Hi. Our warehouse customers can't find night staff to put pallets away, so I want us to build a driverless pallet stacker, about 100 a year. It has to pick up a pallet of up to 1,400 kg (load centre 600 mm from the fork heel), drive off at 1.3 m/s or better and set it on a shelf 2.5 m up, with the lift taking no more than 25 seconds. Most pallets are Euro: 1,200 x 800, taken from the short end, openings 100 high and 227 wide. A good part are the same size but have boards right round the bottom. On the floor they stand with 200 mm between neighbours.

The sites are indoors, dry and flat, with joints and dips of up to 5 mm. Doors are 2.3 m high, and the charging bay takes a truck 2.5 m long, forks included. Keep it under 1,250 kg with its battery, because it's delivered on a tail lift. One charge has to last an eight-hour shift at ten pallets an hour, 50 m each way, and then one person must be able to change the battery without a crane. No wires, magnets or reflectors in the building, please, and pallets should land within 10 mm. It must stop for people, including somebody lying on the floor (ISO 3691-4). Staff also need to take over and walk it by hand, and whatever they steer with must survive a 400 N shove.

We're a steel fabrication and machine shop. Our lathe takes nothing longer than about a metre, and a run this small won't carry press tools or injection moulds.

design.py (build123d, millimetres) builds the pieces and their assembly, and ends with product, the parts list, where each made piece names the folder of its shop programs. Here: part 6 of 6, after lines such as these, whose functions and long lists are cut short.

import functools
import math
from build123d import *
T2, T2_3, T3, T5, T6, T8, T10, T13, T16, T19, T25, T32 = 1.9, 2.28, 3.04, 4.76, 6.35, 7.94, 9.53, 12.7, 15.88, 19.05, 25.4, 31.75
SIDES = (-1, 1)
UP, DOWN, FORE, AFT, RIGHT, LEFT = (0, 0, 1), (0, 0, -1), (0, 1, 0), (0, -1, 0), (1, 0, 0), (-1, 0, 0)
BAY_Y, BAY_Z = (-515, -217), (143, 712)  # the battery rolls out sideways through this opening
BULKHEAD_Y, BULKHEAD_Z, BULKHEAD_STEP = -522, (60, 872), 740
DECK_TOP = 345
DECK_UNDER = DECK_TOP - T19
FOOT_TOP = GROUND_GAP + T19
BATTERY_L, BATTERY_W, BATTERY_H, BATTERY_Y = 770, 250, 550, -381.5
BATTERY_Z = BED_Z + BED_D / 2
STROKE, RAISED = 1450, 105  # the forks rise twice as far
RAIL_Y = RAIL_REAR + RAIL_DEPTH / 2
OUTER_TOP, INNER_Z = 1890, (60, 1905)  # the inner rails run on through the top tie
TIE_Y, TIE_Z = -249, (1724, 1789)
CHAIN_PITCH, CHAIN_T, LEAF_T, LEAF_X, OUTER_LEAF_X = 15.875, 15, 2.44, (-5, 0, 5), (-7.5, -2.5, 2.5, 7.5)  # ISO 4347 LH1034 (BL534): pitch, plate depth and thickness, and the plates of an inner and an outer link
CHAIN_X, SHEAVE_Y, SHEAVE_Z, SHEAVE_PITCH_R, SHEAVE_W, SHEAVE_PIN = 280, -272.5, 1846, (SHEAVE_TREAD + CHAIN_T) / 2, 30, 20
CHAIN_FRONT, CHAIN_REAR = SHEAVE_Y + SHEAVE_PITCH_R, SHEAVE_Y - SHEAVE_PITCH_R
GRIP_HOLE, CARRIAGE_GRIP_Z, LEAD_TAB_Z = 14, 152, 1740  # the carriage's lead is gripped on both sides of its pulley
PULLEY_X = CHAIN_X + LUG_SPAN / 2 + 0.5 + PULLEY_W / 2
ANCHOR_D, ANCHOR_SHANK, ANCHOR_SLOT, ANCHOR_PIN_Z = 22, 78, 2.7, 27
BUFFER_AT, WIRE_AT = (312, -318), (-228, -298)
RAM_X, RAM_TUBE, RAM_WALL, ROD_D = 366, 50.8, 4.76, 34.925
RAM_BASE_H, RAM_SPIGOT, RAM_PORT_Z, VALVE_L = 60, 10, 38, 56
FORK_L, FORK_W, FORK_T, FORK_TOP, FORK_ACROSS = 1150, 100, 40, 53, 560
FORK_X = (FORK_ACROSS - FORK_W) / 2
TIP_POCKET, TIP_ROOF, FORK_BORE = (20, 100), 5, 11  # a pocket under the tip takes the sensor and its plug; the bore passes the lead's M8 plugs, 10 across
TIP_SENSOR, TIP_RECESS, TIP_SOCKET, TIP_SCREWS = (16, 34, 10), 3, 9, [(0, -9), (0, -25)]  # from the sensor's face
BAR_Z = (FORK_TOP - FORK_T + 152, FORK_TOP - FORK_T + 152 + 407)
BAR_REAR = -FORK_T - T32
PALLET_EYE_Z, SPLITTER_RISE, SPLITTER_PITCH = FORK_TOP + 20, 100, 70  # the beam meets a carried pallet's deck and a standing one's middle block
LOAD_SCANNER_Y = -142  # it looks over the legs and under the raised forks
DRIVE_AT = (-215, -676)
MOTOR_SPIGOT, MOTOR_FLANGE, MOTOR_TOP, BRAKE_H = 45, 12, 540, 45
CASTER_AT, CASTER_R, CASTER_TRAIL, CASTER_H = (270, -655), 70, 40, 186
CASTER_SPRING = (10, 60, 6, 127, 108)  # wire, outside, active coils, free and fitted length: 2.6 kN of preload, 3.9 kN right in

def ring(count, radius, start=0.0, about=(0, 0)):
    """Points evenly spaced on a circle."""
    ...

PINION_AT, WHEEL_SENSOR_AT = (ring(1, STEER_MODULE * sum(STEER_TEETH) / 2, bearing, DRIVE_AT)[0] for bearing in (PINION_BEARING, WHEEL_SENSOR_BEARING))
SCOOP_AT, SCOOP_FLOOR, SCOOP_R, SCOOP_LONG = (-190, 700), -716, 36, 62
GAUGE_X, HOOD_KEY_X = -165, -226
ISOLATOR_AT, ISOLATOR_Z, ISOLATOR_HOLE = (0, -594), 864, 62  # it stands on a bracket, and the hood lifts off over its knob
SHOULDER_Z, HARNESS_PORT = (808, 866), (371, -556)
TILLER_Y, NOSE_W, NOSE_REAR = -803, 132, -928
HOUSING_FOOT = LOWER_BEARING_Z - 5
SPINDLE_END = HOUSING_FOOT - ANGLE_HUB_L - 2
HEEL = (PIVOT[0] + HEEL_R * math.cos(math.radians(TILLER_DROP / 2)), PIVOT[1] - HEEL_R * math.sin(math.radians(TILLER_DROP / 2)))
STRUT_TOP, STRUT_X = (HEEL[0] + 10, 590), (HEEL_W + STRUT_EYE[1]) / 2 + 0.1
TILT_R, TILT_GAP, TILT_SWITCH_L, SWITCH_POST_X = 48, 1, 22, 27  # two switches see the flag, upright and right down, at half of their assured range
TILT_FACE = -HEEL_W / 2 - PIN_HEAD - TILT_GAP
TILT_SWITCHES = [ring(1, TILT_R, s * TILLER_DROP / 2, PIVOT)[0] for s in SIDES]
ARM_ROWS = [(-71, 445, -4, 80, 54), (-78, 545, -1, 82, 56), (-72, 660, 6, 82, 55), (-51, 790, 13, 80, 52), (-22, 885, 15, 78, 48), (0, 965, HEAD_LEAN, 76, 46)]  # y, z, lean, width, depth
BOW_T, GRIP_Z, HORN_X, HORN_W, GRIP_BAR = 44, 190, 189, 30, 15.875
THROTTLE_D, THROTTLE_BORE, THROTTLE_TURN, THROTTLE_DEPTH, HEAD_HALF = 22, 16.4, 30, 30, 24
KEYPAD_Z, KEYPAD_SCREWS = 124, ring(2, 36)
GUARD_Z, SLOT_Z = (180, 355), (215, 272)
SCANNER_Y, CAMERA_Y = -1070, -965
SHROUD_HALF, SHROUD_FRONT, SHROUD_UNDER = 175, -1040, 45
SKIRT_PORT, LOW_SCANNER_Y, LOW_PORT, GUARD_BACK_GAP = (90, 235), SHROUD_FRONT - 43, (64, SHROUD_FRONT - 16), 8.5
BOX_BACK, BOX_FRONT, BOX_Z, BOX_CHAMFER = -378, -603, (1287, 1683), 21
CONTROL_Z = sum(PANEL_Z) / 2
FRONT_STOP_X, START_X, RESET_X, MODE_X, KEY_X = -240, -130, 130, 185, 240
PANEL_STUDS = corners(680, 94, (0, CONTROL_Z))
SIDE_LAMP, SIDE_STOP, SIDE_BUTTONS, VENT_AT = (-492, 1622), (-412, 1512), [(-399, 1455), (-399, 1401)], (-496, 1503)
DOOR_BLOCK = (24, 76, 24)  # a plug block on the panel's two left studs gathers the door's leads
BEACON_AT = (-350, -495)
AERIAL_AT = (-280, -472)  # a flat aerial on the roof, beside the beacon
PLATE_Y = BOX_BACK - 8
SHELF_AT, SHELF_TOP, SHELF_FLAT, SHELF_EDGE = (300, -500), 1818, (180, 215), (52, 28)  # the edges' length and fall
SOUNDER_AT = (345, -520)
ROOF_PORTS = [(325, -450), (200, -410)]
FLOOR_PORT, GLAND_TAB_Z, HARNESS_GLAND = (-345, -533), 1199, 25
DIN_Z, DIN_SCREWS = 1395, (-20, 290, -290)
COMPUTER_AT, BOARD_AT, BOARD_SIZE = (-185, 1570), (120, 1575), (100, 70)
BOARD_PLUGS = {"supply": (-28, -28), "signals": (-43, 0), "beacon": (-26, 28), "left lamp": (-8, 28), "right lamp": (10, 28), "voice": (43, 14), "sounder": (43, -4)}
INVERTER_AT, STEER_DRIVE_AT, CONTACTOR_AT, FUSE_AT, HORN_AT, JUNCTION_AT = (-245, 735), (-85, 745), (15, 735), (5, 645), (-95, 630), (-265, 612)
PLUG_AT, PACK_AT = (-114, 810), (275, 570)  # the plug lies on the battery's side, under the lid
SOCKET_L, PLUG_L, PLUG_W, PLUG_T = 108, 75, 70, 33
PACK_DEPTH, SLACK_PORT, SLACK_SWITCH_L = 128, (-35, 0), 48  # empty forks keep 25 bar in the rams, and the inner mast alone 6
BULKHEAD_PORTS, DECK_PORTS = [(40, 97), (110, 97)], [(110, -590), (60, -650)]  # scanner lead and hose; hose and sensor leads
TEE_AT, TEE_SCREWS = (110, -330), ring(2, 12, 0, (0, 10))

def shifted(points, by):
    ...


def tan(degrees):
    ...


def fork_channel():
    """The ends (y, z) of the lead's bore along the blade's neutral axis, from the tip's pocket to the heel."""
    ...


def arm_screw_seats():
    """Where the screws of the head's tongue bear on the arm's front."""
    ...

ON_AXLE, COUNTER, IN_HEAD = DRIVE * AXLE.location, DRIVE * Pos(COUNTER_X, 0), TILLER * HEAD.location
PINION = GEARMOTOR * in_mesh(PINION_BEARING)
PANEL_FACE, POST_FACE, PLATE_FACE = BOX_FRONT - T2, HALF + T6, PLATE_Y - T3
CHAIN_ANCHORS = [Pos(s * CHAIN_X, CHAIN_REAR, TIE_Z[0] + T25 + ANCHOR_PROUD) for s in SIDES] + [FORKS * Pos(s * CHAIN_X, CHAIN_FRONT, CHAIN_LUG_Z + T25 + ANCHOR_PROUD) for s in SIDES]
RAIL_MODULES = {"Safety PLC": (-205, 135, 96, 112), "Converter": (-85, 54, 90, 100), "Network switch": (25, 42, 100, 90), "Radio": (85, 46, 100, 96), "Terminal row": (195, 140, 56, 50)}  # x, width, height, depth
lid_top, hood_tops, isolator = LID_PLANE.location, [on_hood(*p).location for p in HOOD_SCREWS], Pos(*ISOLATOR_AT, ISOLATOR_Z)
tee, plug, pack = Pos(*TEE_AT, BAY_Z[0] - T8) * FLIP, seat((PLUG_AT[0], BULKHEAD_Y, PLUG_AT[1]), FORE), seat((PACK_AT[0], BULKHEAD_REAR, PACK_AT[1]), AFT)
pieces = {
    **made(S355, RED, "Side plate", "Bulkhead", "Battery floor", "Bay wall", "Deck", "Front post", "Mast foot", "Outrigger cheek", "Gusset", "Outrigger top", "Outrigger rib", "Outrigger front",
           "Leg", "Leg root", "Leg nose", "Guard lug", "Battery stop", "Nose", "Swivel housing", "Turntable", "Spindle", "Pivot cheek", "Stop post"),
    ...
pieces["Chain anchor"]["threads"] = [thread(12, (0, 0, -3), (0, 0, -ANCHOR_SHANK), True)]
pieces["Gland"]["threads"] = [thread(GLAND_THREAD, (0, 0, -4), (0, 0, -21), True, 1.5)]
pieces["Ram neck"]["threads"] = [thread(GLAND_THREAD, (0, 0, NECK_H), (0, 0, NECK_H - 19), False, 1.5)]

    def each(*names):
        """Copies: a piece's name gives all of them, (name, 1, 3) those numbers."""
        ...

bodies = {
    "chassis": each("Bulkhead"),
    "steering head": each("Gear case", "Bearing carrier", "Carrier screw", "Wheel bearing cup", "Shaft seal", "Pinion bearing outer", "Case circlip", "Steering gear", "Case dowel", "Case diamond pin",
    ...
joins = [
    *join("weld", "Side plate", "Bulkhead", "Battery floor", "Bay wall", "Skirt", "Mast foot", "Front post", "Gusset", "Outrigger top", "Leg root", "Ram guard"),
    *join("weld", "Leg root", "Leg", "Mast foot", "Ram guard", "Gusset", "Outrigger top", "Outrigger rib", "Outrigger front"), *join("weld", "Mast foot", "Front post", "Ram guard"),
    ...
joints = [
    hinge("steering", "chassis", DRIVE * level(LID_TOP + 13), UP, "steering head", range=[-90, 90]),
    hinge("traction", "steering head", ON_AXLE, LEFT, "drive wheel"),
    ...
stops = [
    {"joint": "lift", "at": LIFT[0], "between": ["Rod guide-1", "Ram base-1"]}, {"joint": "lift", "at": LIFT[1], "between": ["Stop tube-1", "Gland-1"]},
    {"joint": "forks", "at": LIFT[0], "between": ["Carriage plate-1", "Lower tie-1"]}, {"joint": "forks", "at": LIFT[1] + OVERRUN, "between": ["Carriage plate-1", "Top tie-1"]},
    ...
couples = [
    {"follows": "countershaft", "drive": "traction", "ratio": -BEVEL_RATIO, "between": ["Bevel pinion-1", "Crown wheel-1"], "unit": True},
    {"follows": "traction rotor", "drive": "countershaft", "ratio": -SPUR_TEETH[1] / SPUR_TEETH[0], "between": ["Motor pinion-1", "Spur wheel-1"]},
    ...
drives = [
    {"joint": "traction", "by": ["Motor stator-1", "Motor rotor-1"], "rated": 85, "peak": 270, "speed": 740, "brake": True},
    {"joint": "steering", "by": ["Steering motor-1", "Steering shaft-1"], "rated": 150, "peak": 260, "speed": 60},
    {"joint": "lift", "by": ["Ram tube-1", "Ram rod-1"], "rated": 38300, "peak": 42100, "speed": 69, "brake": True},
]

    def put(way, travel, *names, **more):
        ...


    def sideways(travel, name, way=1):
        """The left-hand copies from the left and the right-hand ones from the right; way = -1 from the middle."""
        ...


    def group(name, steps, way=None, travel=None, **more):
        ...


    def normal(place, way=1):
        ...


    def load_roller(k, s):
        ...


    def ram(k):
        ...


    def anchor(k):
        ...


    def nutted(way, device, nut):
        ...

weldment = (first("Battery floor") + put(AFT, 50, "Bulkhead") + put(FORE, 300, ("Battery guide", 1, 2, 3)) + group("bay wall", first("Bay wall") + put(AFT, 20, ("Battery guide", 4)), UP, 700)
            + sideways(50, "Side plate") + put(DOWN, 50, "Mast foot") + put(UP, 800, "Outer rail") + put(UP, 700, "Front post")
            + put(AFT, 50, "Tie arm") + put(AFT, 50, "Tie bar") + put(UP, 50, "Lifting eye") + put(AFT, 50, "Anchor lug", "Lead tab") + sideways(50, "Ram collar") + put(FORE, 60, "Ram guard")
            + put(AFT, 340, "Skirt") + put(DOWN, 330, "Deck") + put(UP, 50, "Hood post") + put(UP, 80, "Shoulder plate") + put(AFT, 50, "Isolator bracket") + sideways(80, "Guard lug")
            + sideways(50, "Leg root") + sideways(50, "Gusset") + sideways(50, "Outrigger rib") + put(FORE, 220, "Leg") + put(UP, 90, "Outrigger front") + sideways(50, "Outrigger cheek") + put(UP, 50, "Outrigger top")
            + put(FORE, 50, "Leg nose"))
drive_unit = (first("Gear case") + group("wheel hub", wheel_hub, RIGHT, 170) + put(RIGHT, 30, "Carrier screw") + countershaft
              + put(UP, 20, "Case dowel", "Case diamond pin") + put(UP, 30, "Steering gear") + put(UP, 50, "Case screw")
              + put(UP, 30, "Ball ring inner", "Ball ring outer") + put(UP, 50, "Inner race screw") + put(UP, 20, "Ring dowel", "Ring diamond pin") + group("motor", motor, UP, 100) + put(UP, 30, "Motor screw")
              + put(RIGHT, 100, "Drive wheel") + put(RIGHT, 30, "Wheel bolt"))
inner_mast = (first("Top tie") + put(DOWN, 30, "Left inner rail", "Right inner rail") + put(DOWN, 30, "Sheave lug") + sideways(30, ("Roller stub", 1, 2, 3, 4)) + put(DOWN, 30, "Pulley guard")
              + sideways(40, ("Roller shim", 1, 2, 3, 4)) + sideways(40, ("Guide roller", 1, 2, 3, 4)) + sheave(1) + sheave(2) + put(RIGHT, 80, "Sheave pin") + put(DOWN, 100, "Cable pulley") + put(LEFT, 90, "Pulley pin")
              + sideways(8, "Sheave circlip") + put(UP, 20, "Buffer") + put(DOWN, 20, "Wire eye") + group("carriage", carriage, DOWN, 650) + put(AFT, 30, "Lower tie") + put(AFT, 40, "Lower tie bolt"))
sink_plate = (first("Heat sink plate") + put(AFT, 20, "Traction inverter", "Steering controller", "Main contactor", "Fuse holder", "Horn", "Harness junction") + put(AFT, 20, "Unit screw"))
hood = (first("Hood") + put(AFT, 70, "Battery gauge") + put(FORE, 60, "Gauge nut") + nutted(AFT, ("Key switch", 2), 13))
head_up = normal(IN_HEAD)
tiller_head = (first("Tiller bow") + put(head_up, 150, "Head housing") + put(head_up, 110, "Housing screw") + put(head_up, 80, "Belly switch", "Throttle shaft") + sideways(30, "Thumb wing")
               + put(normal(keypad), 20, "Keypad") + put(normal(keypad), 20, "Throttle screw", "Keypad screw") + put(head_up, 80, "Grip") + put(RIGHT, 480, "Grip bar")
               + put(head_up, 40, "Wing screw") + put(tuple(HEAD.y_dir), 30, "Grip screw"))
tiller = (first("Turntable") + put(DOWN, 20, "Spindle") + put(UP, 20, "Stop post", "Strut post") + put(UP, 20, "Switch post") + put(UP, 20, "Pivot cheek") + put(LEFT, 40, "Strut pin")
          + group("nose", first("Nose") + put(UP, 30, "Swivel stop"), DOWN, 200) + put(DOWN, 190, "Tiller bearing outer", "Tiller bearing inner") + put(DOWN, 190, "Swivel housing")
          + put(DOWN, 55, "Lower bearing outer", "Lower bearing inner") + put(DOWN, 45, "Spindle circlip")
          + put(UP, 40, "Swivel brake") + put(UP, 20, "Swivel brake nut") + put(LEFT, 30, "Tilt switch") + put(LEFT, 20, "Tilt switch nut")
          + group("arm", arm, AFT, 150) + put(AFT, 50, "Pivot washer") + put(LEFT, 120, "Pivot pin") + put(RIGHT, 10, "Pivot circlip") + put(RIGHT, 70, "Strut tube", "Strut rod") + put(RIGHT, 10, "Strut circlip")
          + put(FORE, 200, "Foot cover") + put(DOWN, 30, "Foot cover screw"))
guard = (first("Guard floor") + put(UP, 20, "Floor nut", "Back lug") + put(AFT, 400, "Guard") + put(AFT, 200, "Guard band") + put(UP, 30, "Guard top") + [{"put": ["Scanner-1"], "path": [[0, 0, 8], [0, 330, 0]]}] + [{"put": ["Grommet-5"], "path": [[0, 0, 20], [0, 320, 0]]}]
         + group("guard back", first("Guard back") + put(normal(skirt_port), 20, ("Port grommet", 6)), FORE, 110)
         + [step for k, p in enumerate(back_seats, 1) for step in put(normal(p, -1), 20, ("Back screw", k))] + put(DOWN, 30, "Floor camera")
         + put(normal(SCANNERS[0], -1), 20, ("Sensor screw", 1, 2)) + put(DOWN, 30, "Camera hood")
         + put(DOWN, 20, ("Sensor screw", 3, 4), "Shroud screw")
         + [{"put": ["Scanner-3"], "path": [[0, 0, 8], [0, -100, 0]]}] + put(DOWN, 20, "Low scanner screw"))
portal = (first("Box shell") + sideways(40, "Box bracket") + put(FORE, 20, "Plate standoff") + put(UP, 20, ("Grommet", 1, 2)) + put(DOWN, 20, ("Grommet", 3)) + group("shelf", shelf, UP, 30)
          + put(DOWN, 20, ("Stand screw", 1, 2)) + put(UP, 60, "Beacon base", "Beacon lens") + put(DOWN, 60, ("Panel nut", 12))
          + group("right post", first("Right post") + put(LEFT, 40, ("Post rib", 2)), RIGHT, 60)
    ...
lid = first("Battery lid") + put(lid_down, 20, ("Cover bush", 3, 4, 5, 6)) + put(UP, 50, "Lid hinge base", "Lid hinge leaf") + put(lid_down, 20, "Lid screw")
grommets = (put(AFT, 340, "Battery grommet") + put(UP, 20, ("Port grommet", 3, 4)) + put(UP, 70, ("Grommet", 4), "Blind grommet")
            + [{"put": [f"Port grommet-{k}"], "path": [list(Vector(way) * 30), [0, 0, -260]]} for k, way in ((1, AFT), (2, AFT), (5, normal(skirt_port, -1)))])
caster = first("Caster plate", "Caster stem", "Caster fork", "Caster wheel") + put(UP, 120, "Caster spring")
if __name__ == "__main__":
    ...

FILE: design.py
    order = (weldment + grommets + load_roller(1, -1) + load_roller(2, 1) + group("caster", caster, DOWN, 330) + put(DOWN, 40, "Caster screw")
             + put(DOWN, 130, "Bed roller", "Bed axle") + put(DOWN, 30, "Bed screw") + put(FORE, 90, ("Scanner", 2)) + put(DOWN, 30, "Load scanner screw")
             + group("drive unit", drive_unit, DOWN, 620) + put(UP, 45, "Outer race screw") + put(UP, 90, "Steering motor", "Steering shaft") + put(UP, 260, "Steering motor screw")
             + put(normal(PINION * Rot(0, 90, 0)), 20, "Steering key") + put(DOWN, 40, "Steering pinion") + put(DOWN, 10, "Gear circlip")
             + put(DOWN, 60, "Wheel angle sensor", "Wheel angle pinion") + put(DOWN, 20, ("Encoder screw", 3, 4))
             + ram(1) + ram(2) + put(DOWN, 40, "Ram foot bolt") + [{"put": each("Burst valve"), "path": [[0, -90, 0], [0, 0, -110]]}] + put(DOWN, 30, "Tee") + put(DOWN, 65, "Tee screw") + anchor(1) + anchor(2) + put(UP, 20, ("Cable grip", 2))
             + put(AFT, 20, "Height encoder") + put(AFT, 25, "Height encoder screw") + group("inner mast", inner_mast, UP, 1900) + put(UP, 55, "Rod screw")
             + sideways(260, "Fork") + put(UP, 50, "Fork latch") + put(FORE, 30, "Fork stop screw") + put(DOWN, 20, "Tip sensor") + put(DOWN, 20, "Tip sensor screw")
             + put(LEFT, 20, ("Bar end bolt", 1, 2)) + put(RIGHT, 20, ("Bar end bolt", 3, 4))
             + group("sink plate", sink_plate, path=[[25, 0, 0], [0, 0, 45], [0, -105, 0], [0, 0, 280]]) + put(AFT, 20, "Sink plate screw") + put(FORE, 20, "Battery socket", "Battery plug") + put(FORE, 50, "Plug screw")
             + [{"put": each("Power pack"), "path": [[-28, 0, 0], [0, 0, 520]]}] + put(FORE, 30, "Pack bolt") + put(AFT, 20, "Slack chain switch")
             + put(LEFT, 980, "Battery") + sideways(200, "Battery stop") + put(UP, 25, "Battery stop screw") + nutted(UP, "Isolator", 14)
             + group("lid", lid, UP, 150) + put(AFT, 20, "Hinge screw") + group("tiller", tiller, UP, 170) + put(DOWN, 40, "Nose screw")
             + put(DOWN, 40, "Angle sensor body", "Angle sensor hub") + put(DOWN, 20, "Angle sensor screw") + put(FORE, 15, ("Hub screw", 2)) + group("hood", hood, UP, 680)
             + [step for k, p in enumerate(hood_tops, 1) for step in put(normal(p), 20, ("Cover bush", k)) + put(normal(p), 25, ("Cover screw", k))]
             + group("tiller head", tiller_head, head_up, 60) + [step for k, plane in enumerate(arm_screw_seats(), 1) for step in put(plane.z_dir, 30, ("Bow screw", k))]
             + group("portal", portal, path=[[0, -12, 0], [0, 0, 1400]]) + sideways(25, "Post screw")
             + group("guard", guard, AFT, 400) + sideways(20, "Guard screw") + put(FORE, 1250, "Pallet") + put(UP, 30, "Carton"))

    def lead(d, finish, *way, bend=3.6):
        """A cable along straight runs, its corners bent at so many diameters; a body's name holds for the points after it."""
        body, points = "chassis", []
        for item in way:
            if isinstance(item, str):
                body = item
            else:
                points.append((body, Vector(item)))
        runs = [(b - a).normalized() for (_, a), (_, b) in zip(points, points[1:])]
        marks = [(*points[0], runs[0])]
        for (body, corner), before, after in zip(points[1:], runs, runs[1:]):
            reach = bend * d * tan(before.get_angle(after) / 2)
            marks += [(body, corner - before * reach, before), (body, corner + after * reach, after)] if reach > d / 4 else [(body, corner, before + after)]
        marks.append((*points[-1], runs[-1]))
        return {"d": d, "finish": finish, "through": [[body, [round(v, 1) for v in point], [round(v, 3) for v in heading.normalized()]] for body, point, heading in marks]}

    def over_sheave(x):
        """The marks of a chain or lead that comes up in front of a sheave and goes down behind it."""
        return [["inner mast", [x, SHEAVE_Y + SHEAVE_PITCH_R * u, SHEAVE_Z + RAISED + SHEAVE_PITCH_R * v], [0, -v, u]] for u, v in ring(8, 1)[:5]]

    def reeved(x, front, rear):
        return {**front, "through": front["through"] + over_sheave(x) + rear["through"]}

    def chain(s):
        rear, front = (tuple(CHAIN_ANCHORS[k + (s > 0)].position + (0, 0, ANCHOR_PIN_Z + 2 * CHAIN_PITCH + CHAIN_T / 2)) for k in (0, 2))
        return {"d": CHAIN_T, "finish": "blackened steel", "through": [["carriage", list(front), list(UP)], *over_sheave(s * CHAIN_X), ["chassis", list(rear), list(DOWN)]]}

    def to_junction(k, low=None):
        """From under the deck at the height low, up through its port and along the bulkhead."""
        x, y = (ring(6, 8.5, 0, DECK_PORTS[1]) + ring(2, 2, 0, DECK_PORTS[1]))[k]
        return [(x, y, low or 250 + 8 * k), (x, y, 390 + 8 * k), (x - 30, -545, 390 + 8 * k), (-300 + 9 * k, -545, 390 + 8 * k), (-300 + 9 * k, -550, JUNCTION_AT[1] - 20)]

    def through_skirt(k):
        x, z = ring(3, 6, 90, SKIRT_PORT)[k]
        return [(x, -890, z), (x - 6, -790, z)] + to_junction(k)

    def in_head(*point):
        return tuple((IN_HEAD * Pos(*point)).position)

    def to_module(name, offset=0):
        """Along the duct above the rail and down into a module."""
        x, _, height, _ = RAIL_MODULES[name]
        return [(x + offset, DUCT[0], DUCT[1]), (x + offset, DUCT[0], DIN_Z + height / 2)]

    def to_board(name):
        x, z = shifted([BOARD_PLUGS[name]], BOARD_AT)[0]
        return [(x, PLATE_Y - 55, z), (x, PLATE_Y - 18, z)]

    def from_side(s, point, depth):
        return [(s * (POST_FACE - depth), *point), (s * 335, *point)]

    PLUS, MINUS, SHEATH = "red rubber", "black rubber", "black rubber"
    DUCT, POLE_Z, HOSE_Z = (-415, 1478), BATTERY_Z + BATTERY_H - 8, BAY_Z[0] - T8 - RAM_PORT_Z
    PLUG_Y, BATTERY_END, TRUCK_END = BULKHEAD_Y + PLUG_T / 2, PLUG_AT[0] - SOCKET_L / 2 - PLUG_L, PLUG_AT[0] + SOCKET_L / 2
    PLUS_Z, MINUS_Z, SPLITTER_Y, SPLITTER_Z = PLUG_AT[1] - 17, PLUG_AT[1] + 17, BAR_REAR - T6 - 12, BAR_Z[0] + SPLITTER_RISE
    ISOLATOR_FOOT = ISOLATOR_Z - 62
    BLOCK_X, BLOCK_BACK, BLOCK_TOP = PANEL_STUDS[0][0], BOX_FRONT + T2 + DOOR_BLOCK[2], CONTROL_Z + DOOR_BLOCK[1] / 2
    B_PLUS, B_MINUS, SWITCHED = (-193, -603, 699), (-219, -603, 699), (29, -600, 735)
    on_forks = lambda *points: [(x, y, z + 2 * RAISED) for x, y, z in points]
    harness_port = lambda z: (-HARNESS_PORT[0], HARNESS_PORT[1], z)
    tiller_way = [(-8, TILLER_Y + y, z) for y, z, *_ in ARM_ROWS[-2:0:-1]]

    # Rails:
    # Battery, 24 V 250 Ah: 35 mm2 through the 350 A connector, the 250 A fuse and the isolator to the main contactor. To charge, the lid is raised and the plug goes on the charger.
    # Switched 24 V, behind the contactor: traction inverter 200 A peak (three phases of 16 mm2), pump starter 190 A, steering controller 50 A peak.
    # The PLC frees the pump only while the truck stands with its traction torque off, so the battery gives 250 A at most.
    # Control 24 V 10 A, from behind the isolator, fused in the junction: key switch, gauge, tiller unit; by the main harness to the converter and the PLC's outputs.
    # Clean 24 V 6 A, from the converter: safety PLC, computer, switch, radio, screen, scanners, camera, tip sensors, tilt and slack chain switches, encoders, fans, signal board.
    # Safe outputs of the PLC, by the harness and the junction: contactor coil, both drives' torque-off inputs, brake, pump starter coil (1 A), lowering valve (1 A, shut without power).
    # Any stop drops them all, so that the forks stand still too. A plain output sounds the horn.
    # Inputs of the PLC: stop buttons, the three scanners, tip sensors, height encoder, slack chain switch, tiller angle, tilt switches, and the tiller unit (throttle, belly switch, keys);
    # and, on screened pairs by junction, harness and terminal row to its encoder inputs, both channels of the traction encoder and of the wheel angle sensor.
    # From these two it has speed, direction and steering without the computer: it switches the scanners' fields, confirms standstill, and drops its outputs above each field's speed.
    # When the slack chain switch opens, it shuts the lowering valve. It wants the low scanner's field clear to start, and the reset button after a stop for anything within 0.7 m.
    # By hand, either tilt switch cuts traction and applies the brake; without a driver, the truck stops when the tiller leaves the upright one.
    # After switching on, the PLC frees traction only once it has seen the upright switch open, so that one which has lost its flag is noticed.
    # Forks first, the truck runs with its forks 260 up, so that the second scanner sees under the load; it lowers them only at the pallet, where the PLC holds it to 0.3 m/s behind the tip sensors.
    # Data: CAN from the computer by the terminal row and the harness to both drives and the tiller unit; the inverter drives the brake and reads the encoder's second output, the steering
    # controller its own. Ethernet joins computer, PLC and radio at the switch, and by the couplers of terminal row and junction the camera and the first two scanners; the low one is set through its own socket.
    cables = [
        chain(-1), chain(1),
        {"d": 1, "finish": "steel", "through": [["chassis", [*WIRE_AT, sum(TIE_Z) / 2 + 38], list(UP)], ["inner mast", [*WIRE_AT, INNER_Z[1] + RAISED - 16], list(UP)]]},
        # hoses
        lead(14, SHEATH, (197, -605, PACK_AT[1]), (110, -605, PACK_AT[1]), (*DECK_PORTS[0], 380), (*DECK_PORTS[0], HOSE_Z), (TEE_AT[0], TEE_AT[1] - 30, HOSE_Z)),
        *[lead(14, SHEATH, (TEE_AT[0] + s * 36, TEE_AT[1] - 3, HOSE_Z), (s * RAM_X, TEE_AT[1] - 3, FOOT_TOP + RAM_PORT_Z), (s * RAM_X, RAIL_Y + 0.15 - RAM_TUBE / 2 - VALVE_L, FOOT_TOP + RAM_PORT_Z)) for s in SIDES],
        # power
        lead(11, PLUS, (-341, BATTERY_Y - 60, POLE_Z), (-341, -425, PLUS_Z), (-325, PLUG_Y, PLUS_Z), (BATTERY_END, PLUG_Y, PLUS_Z)),
        lead(11, MINUS, (341, BATTERY_Y - 60, POLE_Z), (341, BATTERY_Y - 60, 765), (200, -390, 765), (-285, -390, 765), (-292, PLUG_Y, MINUS_Z), (BATTERY_END, PLUG_Y, MINUS_Z)),
        lead(11, PLUS, (TRUCK_END, PLUG_Y, PLUS_Z), (-20, PLUG_Y, PLUS_Z), (45, -460, 800), (110, -460, 800), (110, -578, 800), (110, -578, FUSE_AT[1]), (29, -578, FUSE_AT[1])),
        lead(11, PLUS, (-19, -578, FUSE_AT[1]), (-27, -580, 700), (-27, -588, 760), (-6, ISOLATOR_AT[1], ISOLATOR_FOOT)),
        lead(11, PLUS, (6, ISOLATOR_AT[1], ISOLATOR_FOOT), (1, -600, 735)),
        lead(11, PLUS, SWITCHED, (29, -603, 672), (-160, -603, 672), B_PLUS),
        lead(11, PLUS, SWITCHED, (179, -600, 735)),
        lead(11, MINUS, (TRUCK_END, PLUG_Y, MINUS_Z), (-30, PLUG_Y, MINUS_Z), (45, -440, 800), (130, -440, 800), (130, -640, 800), (148, -640, 640), (228, -628, 640)),
        lead(11, MINUS, (228, -628, 628), (150, -640, 622), (150, -640, 460), (150, -545, 460), (-165, -545, 460), (-165, -585, 630), B_MINUS),
        lead(6, PLUS, (29, -597, 735), (0, -618, 723), (-40, -618, 723), (-65, -589, 723)),
        lead(6, MINUS, B_MINUS, (-205, -606, 728), (-150, -606, 728), (-105, -589, 723)),
        *[lead(8, SHEATH, (x, -603, 699), (x - 48, -605, 648), (x - 48, -696, 648), "steering head", (u, v, 630), (u, v, MOTOR_TOP + 16), bend=3)
          for x, (u, v) in zip((-297, -271, -245), ring(3, 4.8, 180, (DRIVE_AT[0], DRIVE_AT[1] + 64)))],
        lead(10, SHEATH, (-85, -578, 762), (-85, -626, 762), (*PINION_AT, DECK_TOP + 220)),
        # drive bay signals
        lead(5, SHEATH, (-200, -592, 770), (-192, -632, 770), (-190, -625, 690), "steering head", (-190, -640, 650), (-190, -640, MOTOR_TOP + BRAKE_H)),
        lead(5, SHEATH, (-215, -592, 770), (-207, -640, 770), (-203, -635, 690), "steering head", (-203, -658, 650), (-203, -658, MOTOR_TOP + BRAKE_H + 24)),
        lead(5, SHEATH, (-260, -560, 632), (-260, -560, 668), (-255, -615, 668), "steering head", (-226, -658, 664), (-226, -658, MOTOR_TOP + BRAKE_H + 24)),
        lead(5, SHEATH, (*WHEEL_SENSOR_AT, DECK_TOP + 4), (*WHEEL_SENSOR_AT, 470), (-308, -560, 540), (-308, -560, 592)),
        lead(6, PLUS, (1, -598, 735), (3, -596, 700), (5, -584, 660), (5, -584, 582), (-190, -582, 582), (-190, -555, 622), (-217, -555, 622)),
        lead(6, MINUS, B_MINUS, (-232, -602, 660), (-228, -556, 655), (-228, -556, 632), bend=3),
        lead(7, SHEATH, (-285, -555, 632), (-285, -555, 680)),
        lead(6, SHEATH, (-240, -548, 632), (-240, -548, 660), (-100, -548, 676), (-100, -548, 707)),
        lead(5, SHEATH, (-250, -548, 632), (-250, -548, 668), (-130, -556, 684), (15, -556, 684), (15, -556, 710)),
        lead(5, SHEATH, (-217, -550, 606), (-160, -550, 606), (-113, -549, 626)),
        lead(5, SHEATH, (-300, -568, 620), (-322, -625, 620), (-322, -630, 740), (GAUGE_X, -645, 740), (GAUGE_X, -645, 700), (GAUGE_X, SCOOP_FLOOR + 48, 700), bend=3),
        lead(5, SHEATH, (-306, -568, 606), (-332, -634, 606), (-332, -648, 700), (HOOD_KEY_X, -648, 700), (HOOD_KEY_X, SCOOP_FLOOR + 42, 700)),
        lead(6, SHEATH, (-235, -550, 592), (-235, -556, 440), (160, -572, 440), (160, -574, 520), (182, -562, PACK_AT[1] - 18)),
        lead(5, SHEATH, (-226, -550, 592), (-226, -548, 500), (140, -548, 500), (165, -556, 700), (185, -583, 700)),
        lead(5, SHEATH, tuple((pack * Pos(SLACK_PORT[0] - 11.5, SLACK_PORT[1], PACK_DEPTH + SLACK_SWITCH_L - 8)).position), (135, -698, PACK_AT[1]), (135, -690, 372), (135, -562, 372),
             (-250, -562, 372), (-250, -562, 592)),
        # scanners, camera, tiller
        lead(6, SHEATH, (0, SCANNER_Y + 40, 205), (20, -995, 205), *through_skirt(0)),
        lead(6, SHEATH, (0, LOAD_SCANNER_Y - 40, 64), (0, -300, 64), (BULKHEAD_PORTS[0][0], -440, BULKHEAD_PORTS[0][1]), (BULKHEAD_PORTS[0][0], -600, BULKHEAD_PORTS[0][1]), *to_junction(5)),
        lead(5, SHEATH, (0, CAMERA_Y, GUARD_Z[0]), (0, CAMERA_Y, 222), *through_skirt(1)),
        lead(5, SHEATH, (40, LOW_PORT[1], SHROUD_UNDER + 24), (*LOW_PORT, SHROUD_UNDER + 24), (*LOW_PORT, 208), *through_skirt(2)),
        lead(6, SHEATH, "tiller", in_head(-14, 0, GRIP_Z - THROTTLE_DEPTH), in_head(-14, 0, -45), *tiller_way, (0, TILLER_Y - 75, 486), "tiller foot", (0, TILLER_Y - 1.4, 500),
             (0, TILLER_Y - 1.4, 350), "chassis", (0, TILLER_Y - 1.4, SPINDLE_END - 50), *to_junction(3, SPINDLE_END - 50)),
        lead(3, SHEATH, "tiller", in_head(0, HEAD_HALF - 9, KEYPAD_Z), in_head(0, 0, KEYPAD_Z), in_head(0, 0, GRIP_Z - THROTTLE_DEPTH)),
        *[lead(2.5, SHEATH, "tiller foot", (TILT_FACE - TILT_SWITCH_L, TILLER_Y + y, z), (-57 + 2 * s, TILLER_Y + y, z), (-45, TILLER_Y + 3, 540 - 3 * s), (-1.4 * s, TILLER_Y + 2.8, 540 - 3 * s),
               (-1.4 * s, TILLER_Y + 2.8, 350), "chassis", (-1.4 * s, TILLER_Y + 2.8, SPINDLE_END - 25), *to_junction(6 + (s > 0), SPINDLE_END - 25)) for s, (y, z) in zip(SIDES, TILT_SWITCHES)],
        lead(5, SHEATH, (0, TILLER_Y + 23, HOUSING_FOOT - 10), (10, TILLER_Y + 70, HOUSING_FOOT - 10), *to_junction(4, HOUSING_FOOT - 10)),
        # main harness
        lead(16, SHEATH, (195, DUCT[0], DIN_Z - 28), (195, -425, 1310), (100, -535, 1345), (*FLOOR_PORT, 1350), (*FLOOR_PORT, 1135), (-296, -545, 985), harness_port(880),
             harness_port(760), (-368, -556, JUNCTION_AT[1]), (-313, -556, JUNCTION_AT[1]), bend=3.1),
        # carriage and mast
        *[lead(4, SHEATH, "carriage", *on_forks((s * FORK_X, FORK_L - TIP_RECESS - TIP_SENSOR[1] - TIP_SOCKET, FORK_TOP - TIP_ROOF - TIP_SENSOR[2] / 2 - 0.5), (s * FORK_X, *fork_channel()[0]),
                                                (s * FORK_X, -FORK_T - 20, fork_channel()[1][1]), (s * 150, -62, 45), (s * 70, SPLITTER_Y, 120), (s * 20, SPLITTER_Y, 215), (s * 20, SPLITTER_Y, SPLITTER_Z - 15))) for s in SIDES],
        lead(4, SHEATH, "carriage", *on_forks((15, BAR_REAR + 18, PALLET_EYE_Z), (46, BAR_REAR + 18, PALLET_EYE_Z), (46, SPLITTER_Y, 115), (0, SPLITTER_Y, 190), (0, SPLITTER_Y, SPLITTER_Z - 15))),
        reeved(PULLEY_X, lead(5, SHEATH, "carriage", *on_forks((0, SPLITTER_Y, SPLITTER_Z + 15), (0, SPLITTER_Y, 350), (150, CHAIN_FRONT, 350),
                                                               *[(x, CHAIN_FRONT, CARRIAGE_GRIP_Z) for x in (150, PULLEY_X)], (PULLEY_X, CHAIN_FRONT, 470))),
               lead(5, SHEATH, (PULLEY_X, CHAIN_REAR, 1790), (PULLEY_X, CHAIN_REAR, 1712), (204, -407, 1712), (204, -407, 1640), *to_module("Terminal row", 20))),
        lead(5, SHEATH, (WIRE_AT[0] + 22, TIE_Y - T16 - 78, sum(TIE_Z) / 2), (WIRE_AT[0] + 22, -385, sum(TIE_Z) / 2), (-150, -400, 1694), (130, -406, 1694), (196, -406, 1715), (196, -406, 1640), *to_module("Terminal row", 5)),
        # control box
        lead(7, SHEATH, (SOUNDER_AT[0], SOUNDER_AT[1], SHELF_TOP - T2 - 44), (SOUNDER_AT[0] + 8, SOUNDER_AT[1], 1722), (*ROOF_PORTS[0], 1745), (*ROOF_PORTS[0], 1590), *to_board("voice")),
        lead(6, PLUS, (SOUNDER_AT[0] - 30, SOUNDER_AT[1], 1795), (225, -505, 1785), (175, -470, 1750), (200, -414, 1725), (200, -414, 1660), (205, -450, 1575), *to_board("sounder")),
        lead(6, SHEATH, *to_module("Terminal row", -50)[::-1], *to_module("Converter", 15)),
        lead(10, SHEATH, (150, -439, DIN_Z), (150, -540, DIN_Z), (-160, -540, DIN_Z - 15), (-160, -501, DIN_Z - 15)),
        lead(7, SHEATH, (175, -439, DIN_Z - 8), (175, -556, DIN_Z - 8), (-185, -556, DIN_Z - 18), (-185, -501, DIN_Z - 18)),
        *[lead(5, SHEATH, *to_module("Converter", offset)[::-1], *to_module(name, 10)) for name, offset in (("Safety PLC", -20), ("Network switch", 0), ("Radio", 7))],
        lead(5, SHEATH, (-100, DUCT[0], DIN_Z + 45), (-100, DUCT[0], COMPUTER_AT[1] - 65)),
        lead(5, SHEATH, *to_module("Converter", 22)[::-1], (92, -441, 1485), *to_board("supply")),
        lead(5, SHEATH, (-120, DUCT[0], COMPUTER_AT[1] - 65), (-120, *DUCT), *to_module("Network switch", -10)),
        *[lead(5, SHEATH, *to_module("Network switch", port)[::-1], *to_module(name, offset)) for port, name, offset in ((-17, "Safety PLC", 30), (17, "Radio", -12), (-3, "Terminal row", -35))],
        lead(5, SHEATH, (-140, DUCT[0], COMPUTER_AT[1] - 65), (-140, *DUCT), *to_module("Terminal row", -20)),
        lead(5, SHEATH, (*AERIAL_AT, BOX_Z[1] - 42), (*AERIAL_AT, 1490), (85, -440, 1490), (85, -440, DIN_Z + 50)),
        lead(5, SHEATH, (-87, -420, 1560), (0, -420, 1560), *to_board("signals")),
        # door: its leads are tied together as far as the plug block, and two loops beside the hinges let it open fully
        lead(6, SHEATH, "door", (-40, PANEL_FACE + 36, CONTROL_Z + 30), (-40, -540, CONTROL_Z + 30), (BLOCK_X, -540, CONTROL_Z + 30), (BLOCK_X, BLOCK_BACK, CONTROL_Z + 30)),
        *[lead(4, SHEATH, "door", (x, PANEL_FACE + 42, CONTROL_Z), (x, -545 + 5 * k, CONTROL_Z), (BLOCK_X, -545 + 5 * k, CONTROL_Z + 18 - 10 * k), (BLOCK_X, BLOCK_BACK, CONTROL_Z + 18 - 10 * k))
          for k, x in enumerate((FRONT_STOP_X, START_X, RESET_X, MODE_X, KEY_X))],
        lead(8, SHEATH, "door", (BLOCK_X - 5, BLOCK_BACK - 7, BLOCK_TOP), (BLOCK_X - 5, BLOCK_BACK - 7, BLOCK_TOP + 25), "chassis", (BLOCK_X - 5, BLOCK_BACK - 7, 1655),
             (-235, -460, 1655), (-235, -460, DIN_Z + 48)),
        lead(6, SHEATH, "door", (BLOCK_X + 5, BLOCK_BACK - 7, BLOCK_TOP), (BLOCK_X + 5, BLOCK_BACK - 7, BLOCK_TOP + 25), "chassis", (BLOCK_X + 5, BLOCK_BACK - 7, 1660), (-190, -560, 1660),
             (-190, -560, 1530), (-190, PLATE_FACE - 62, 1530)),
        *[lead(4, SHEATH, *from_side(s, point, 42), (s * 310, *DUCT), *to_module("Safety PLC", 12 * k - 55)) for k, (s, point) in enumerate([(-1, SIDE_STOP), (1, SIDE_STOP), *[(-1, p) for p in SIDE_BUTTONS]])],
        *[lead(4, SHEATH, *from_side(s, VENT_AT, 30), (s * 300, -430, DUCT[1] + 8), *to_module("Terminal row", 45 + 8 * s)) for s in SIDES],
        *[lead(4, SHEATH, *from_side(s, SIDE_LAMP, 42), (121 + 40 * s, -480, 1640), *to_board(name)) for s, name in zip(SIDES, ("left lamp", "right lamp"))],
        lead(4, SHEATH, (*BEACON_AT, BOX_Z[1] - 42), (*BEACON_AT, 1600), (50, -480, 1605), *to_board("beacon")),
    ]

    product = {
        "name": "Driverless straddle stacker",
        "yearly": 100,
        "pieces": pieces, "bodies": bodies, "joins": joins, "joints": joints, "stops": stops, "couples": couples, "drives": drives, "order": order, "cables": cables,
        "springs": [{"copy": "Caster spring-1", "from": ["caster stem", [*CASTER_AT, DECK_UNDER - CASTER_SPRING[4]]], "to": ["chassis", [*CASTER_AT, DECK_UNDER]]}],
        "loops": [{"between": ["strut rod", "tiller"], "at": [STRUT_X, TILLER_Y + HEEL[0], HEEL[1]], "axis": list(RIGHT)}],
        "rolls": {"along": list(FORE), "driven_by": "traction",
                  "wheels": [["traction", "Drive wheel-1"], ["caster wheel", "Caster wheel-1"], ["left roller", "Load roller-1"], ["right roller", "Load roller-2"]]},
        "tools": [{"on": "Fork-1", "at": [0, 600, FORK_TOP + 2 * RAISED], "payload_kg": 1400}],
        "carries": [{"on": each("Fork"), "newtons": 13734}],
        "spec": {"grams": 1100000, "volts": 24, "run_hours": 8,
                 "loads": [{"in": copy, "bar": 220} for copy in each("Ram tube")] + [{"joint": "tiller", "newtons": 400}]},
        "show": [{"move": {"traction": 400}, "seconds": 1.5}, {"move": {"lift": 1200}, "seconds": 2}, {"move": {"lift": 0}, "seconds": 1.5}, {"move": {"traction": 0}, "seconds": 1.2},
                 {"move": {"steering": 70, "tiller": 55, "throttle": 25}, "seconds": 0.9}, {"move": {"steering": 0, "tiller": 0, "throttle": 0}, "seconds": 0.9}],
    }
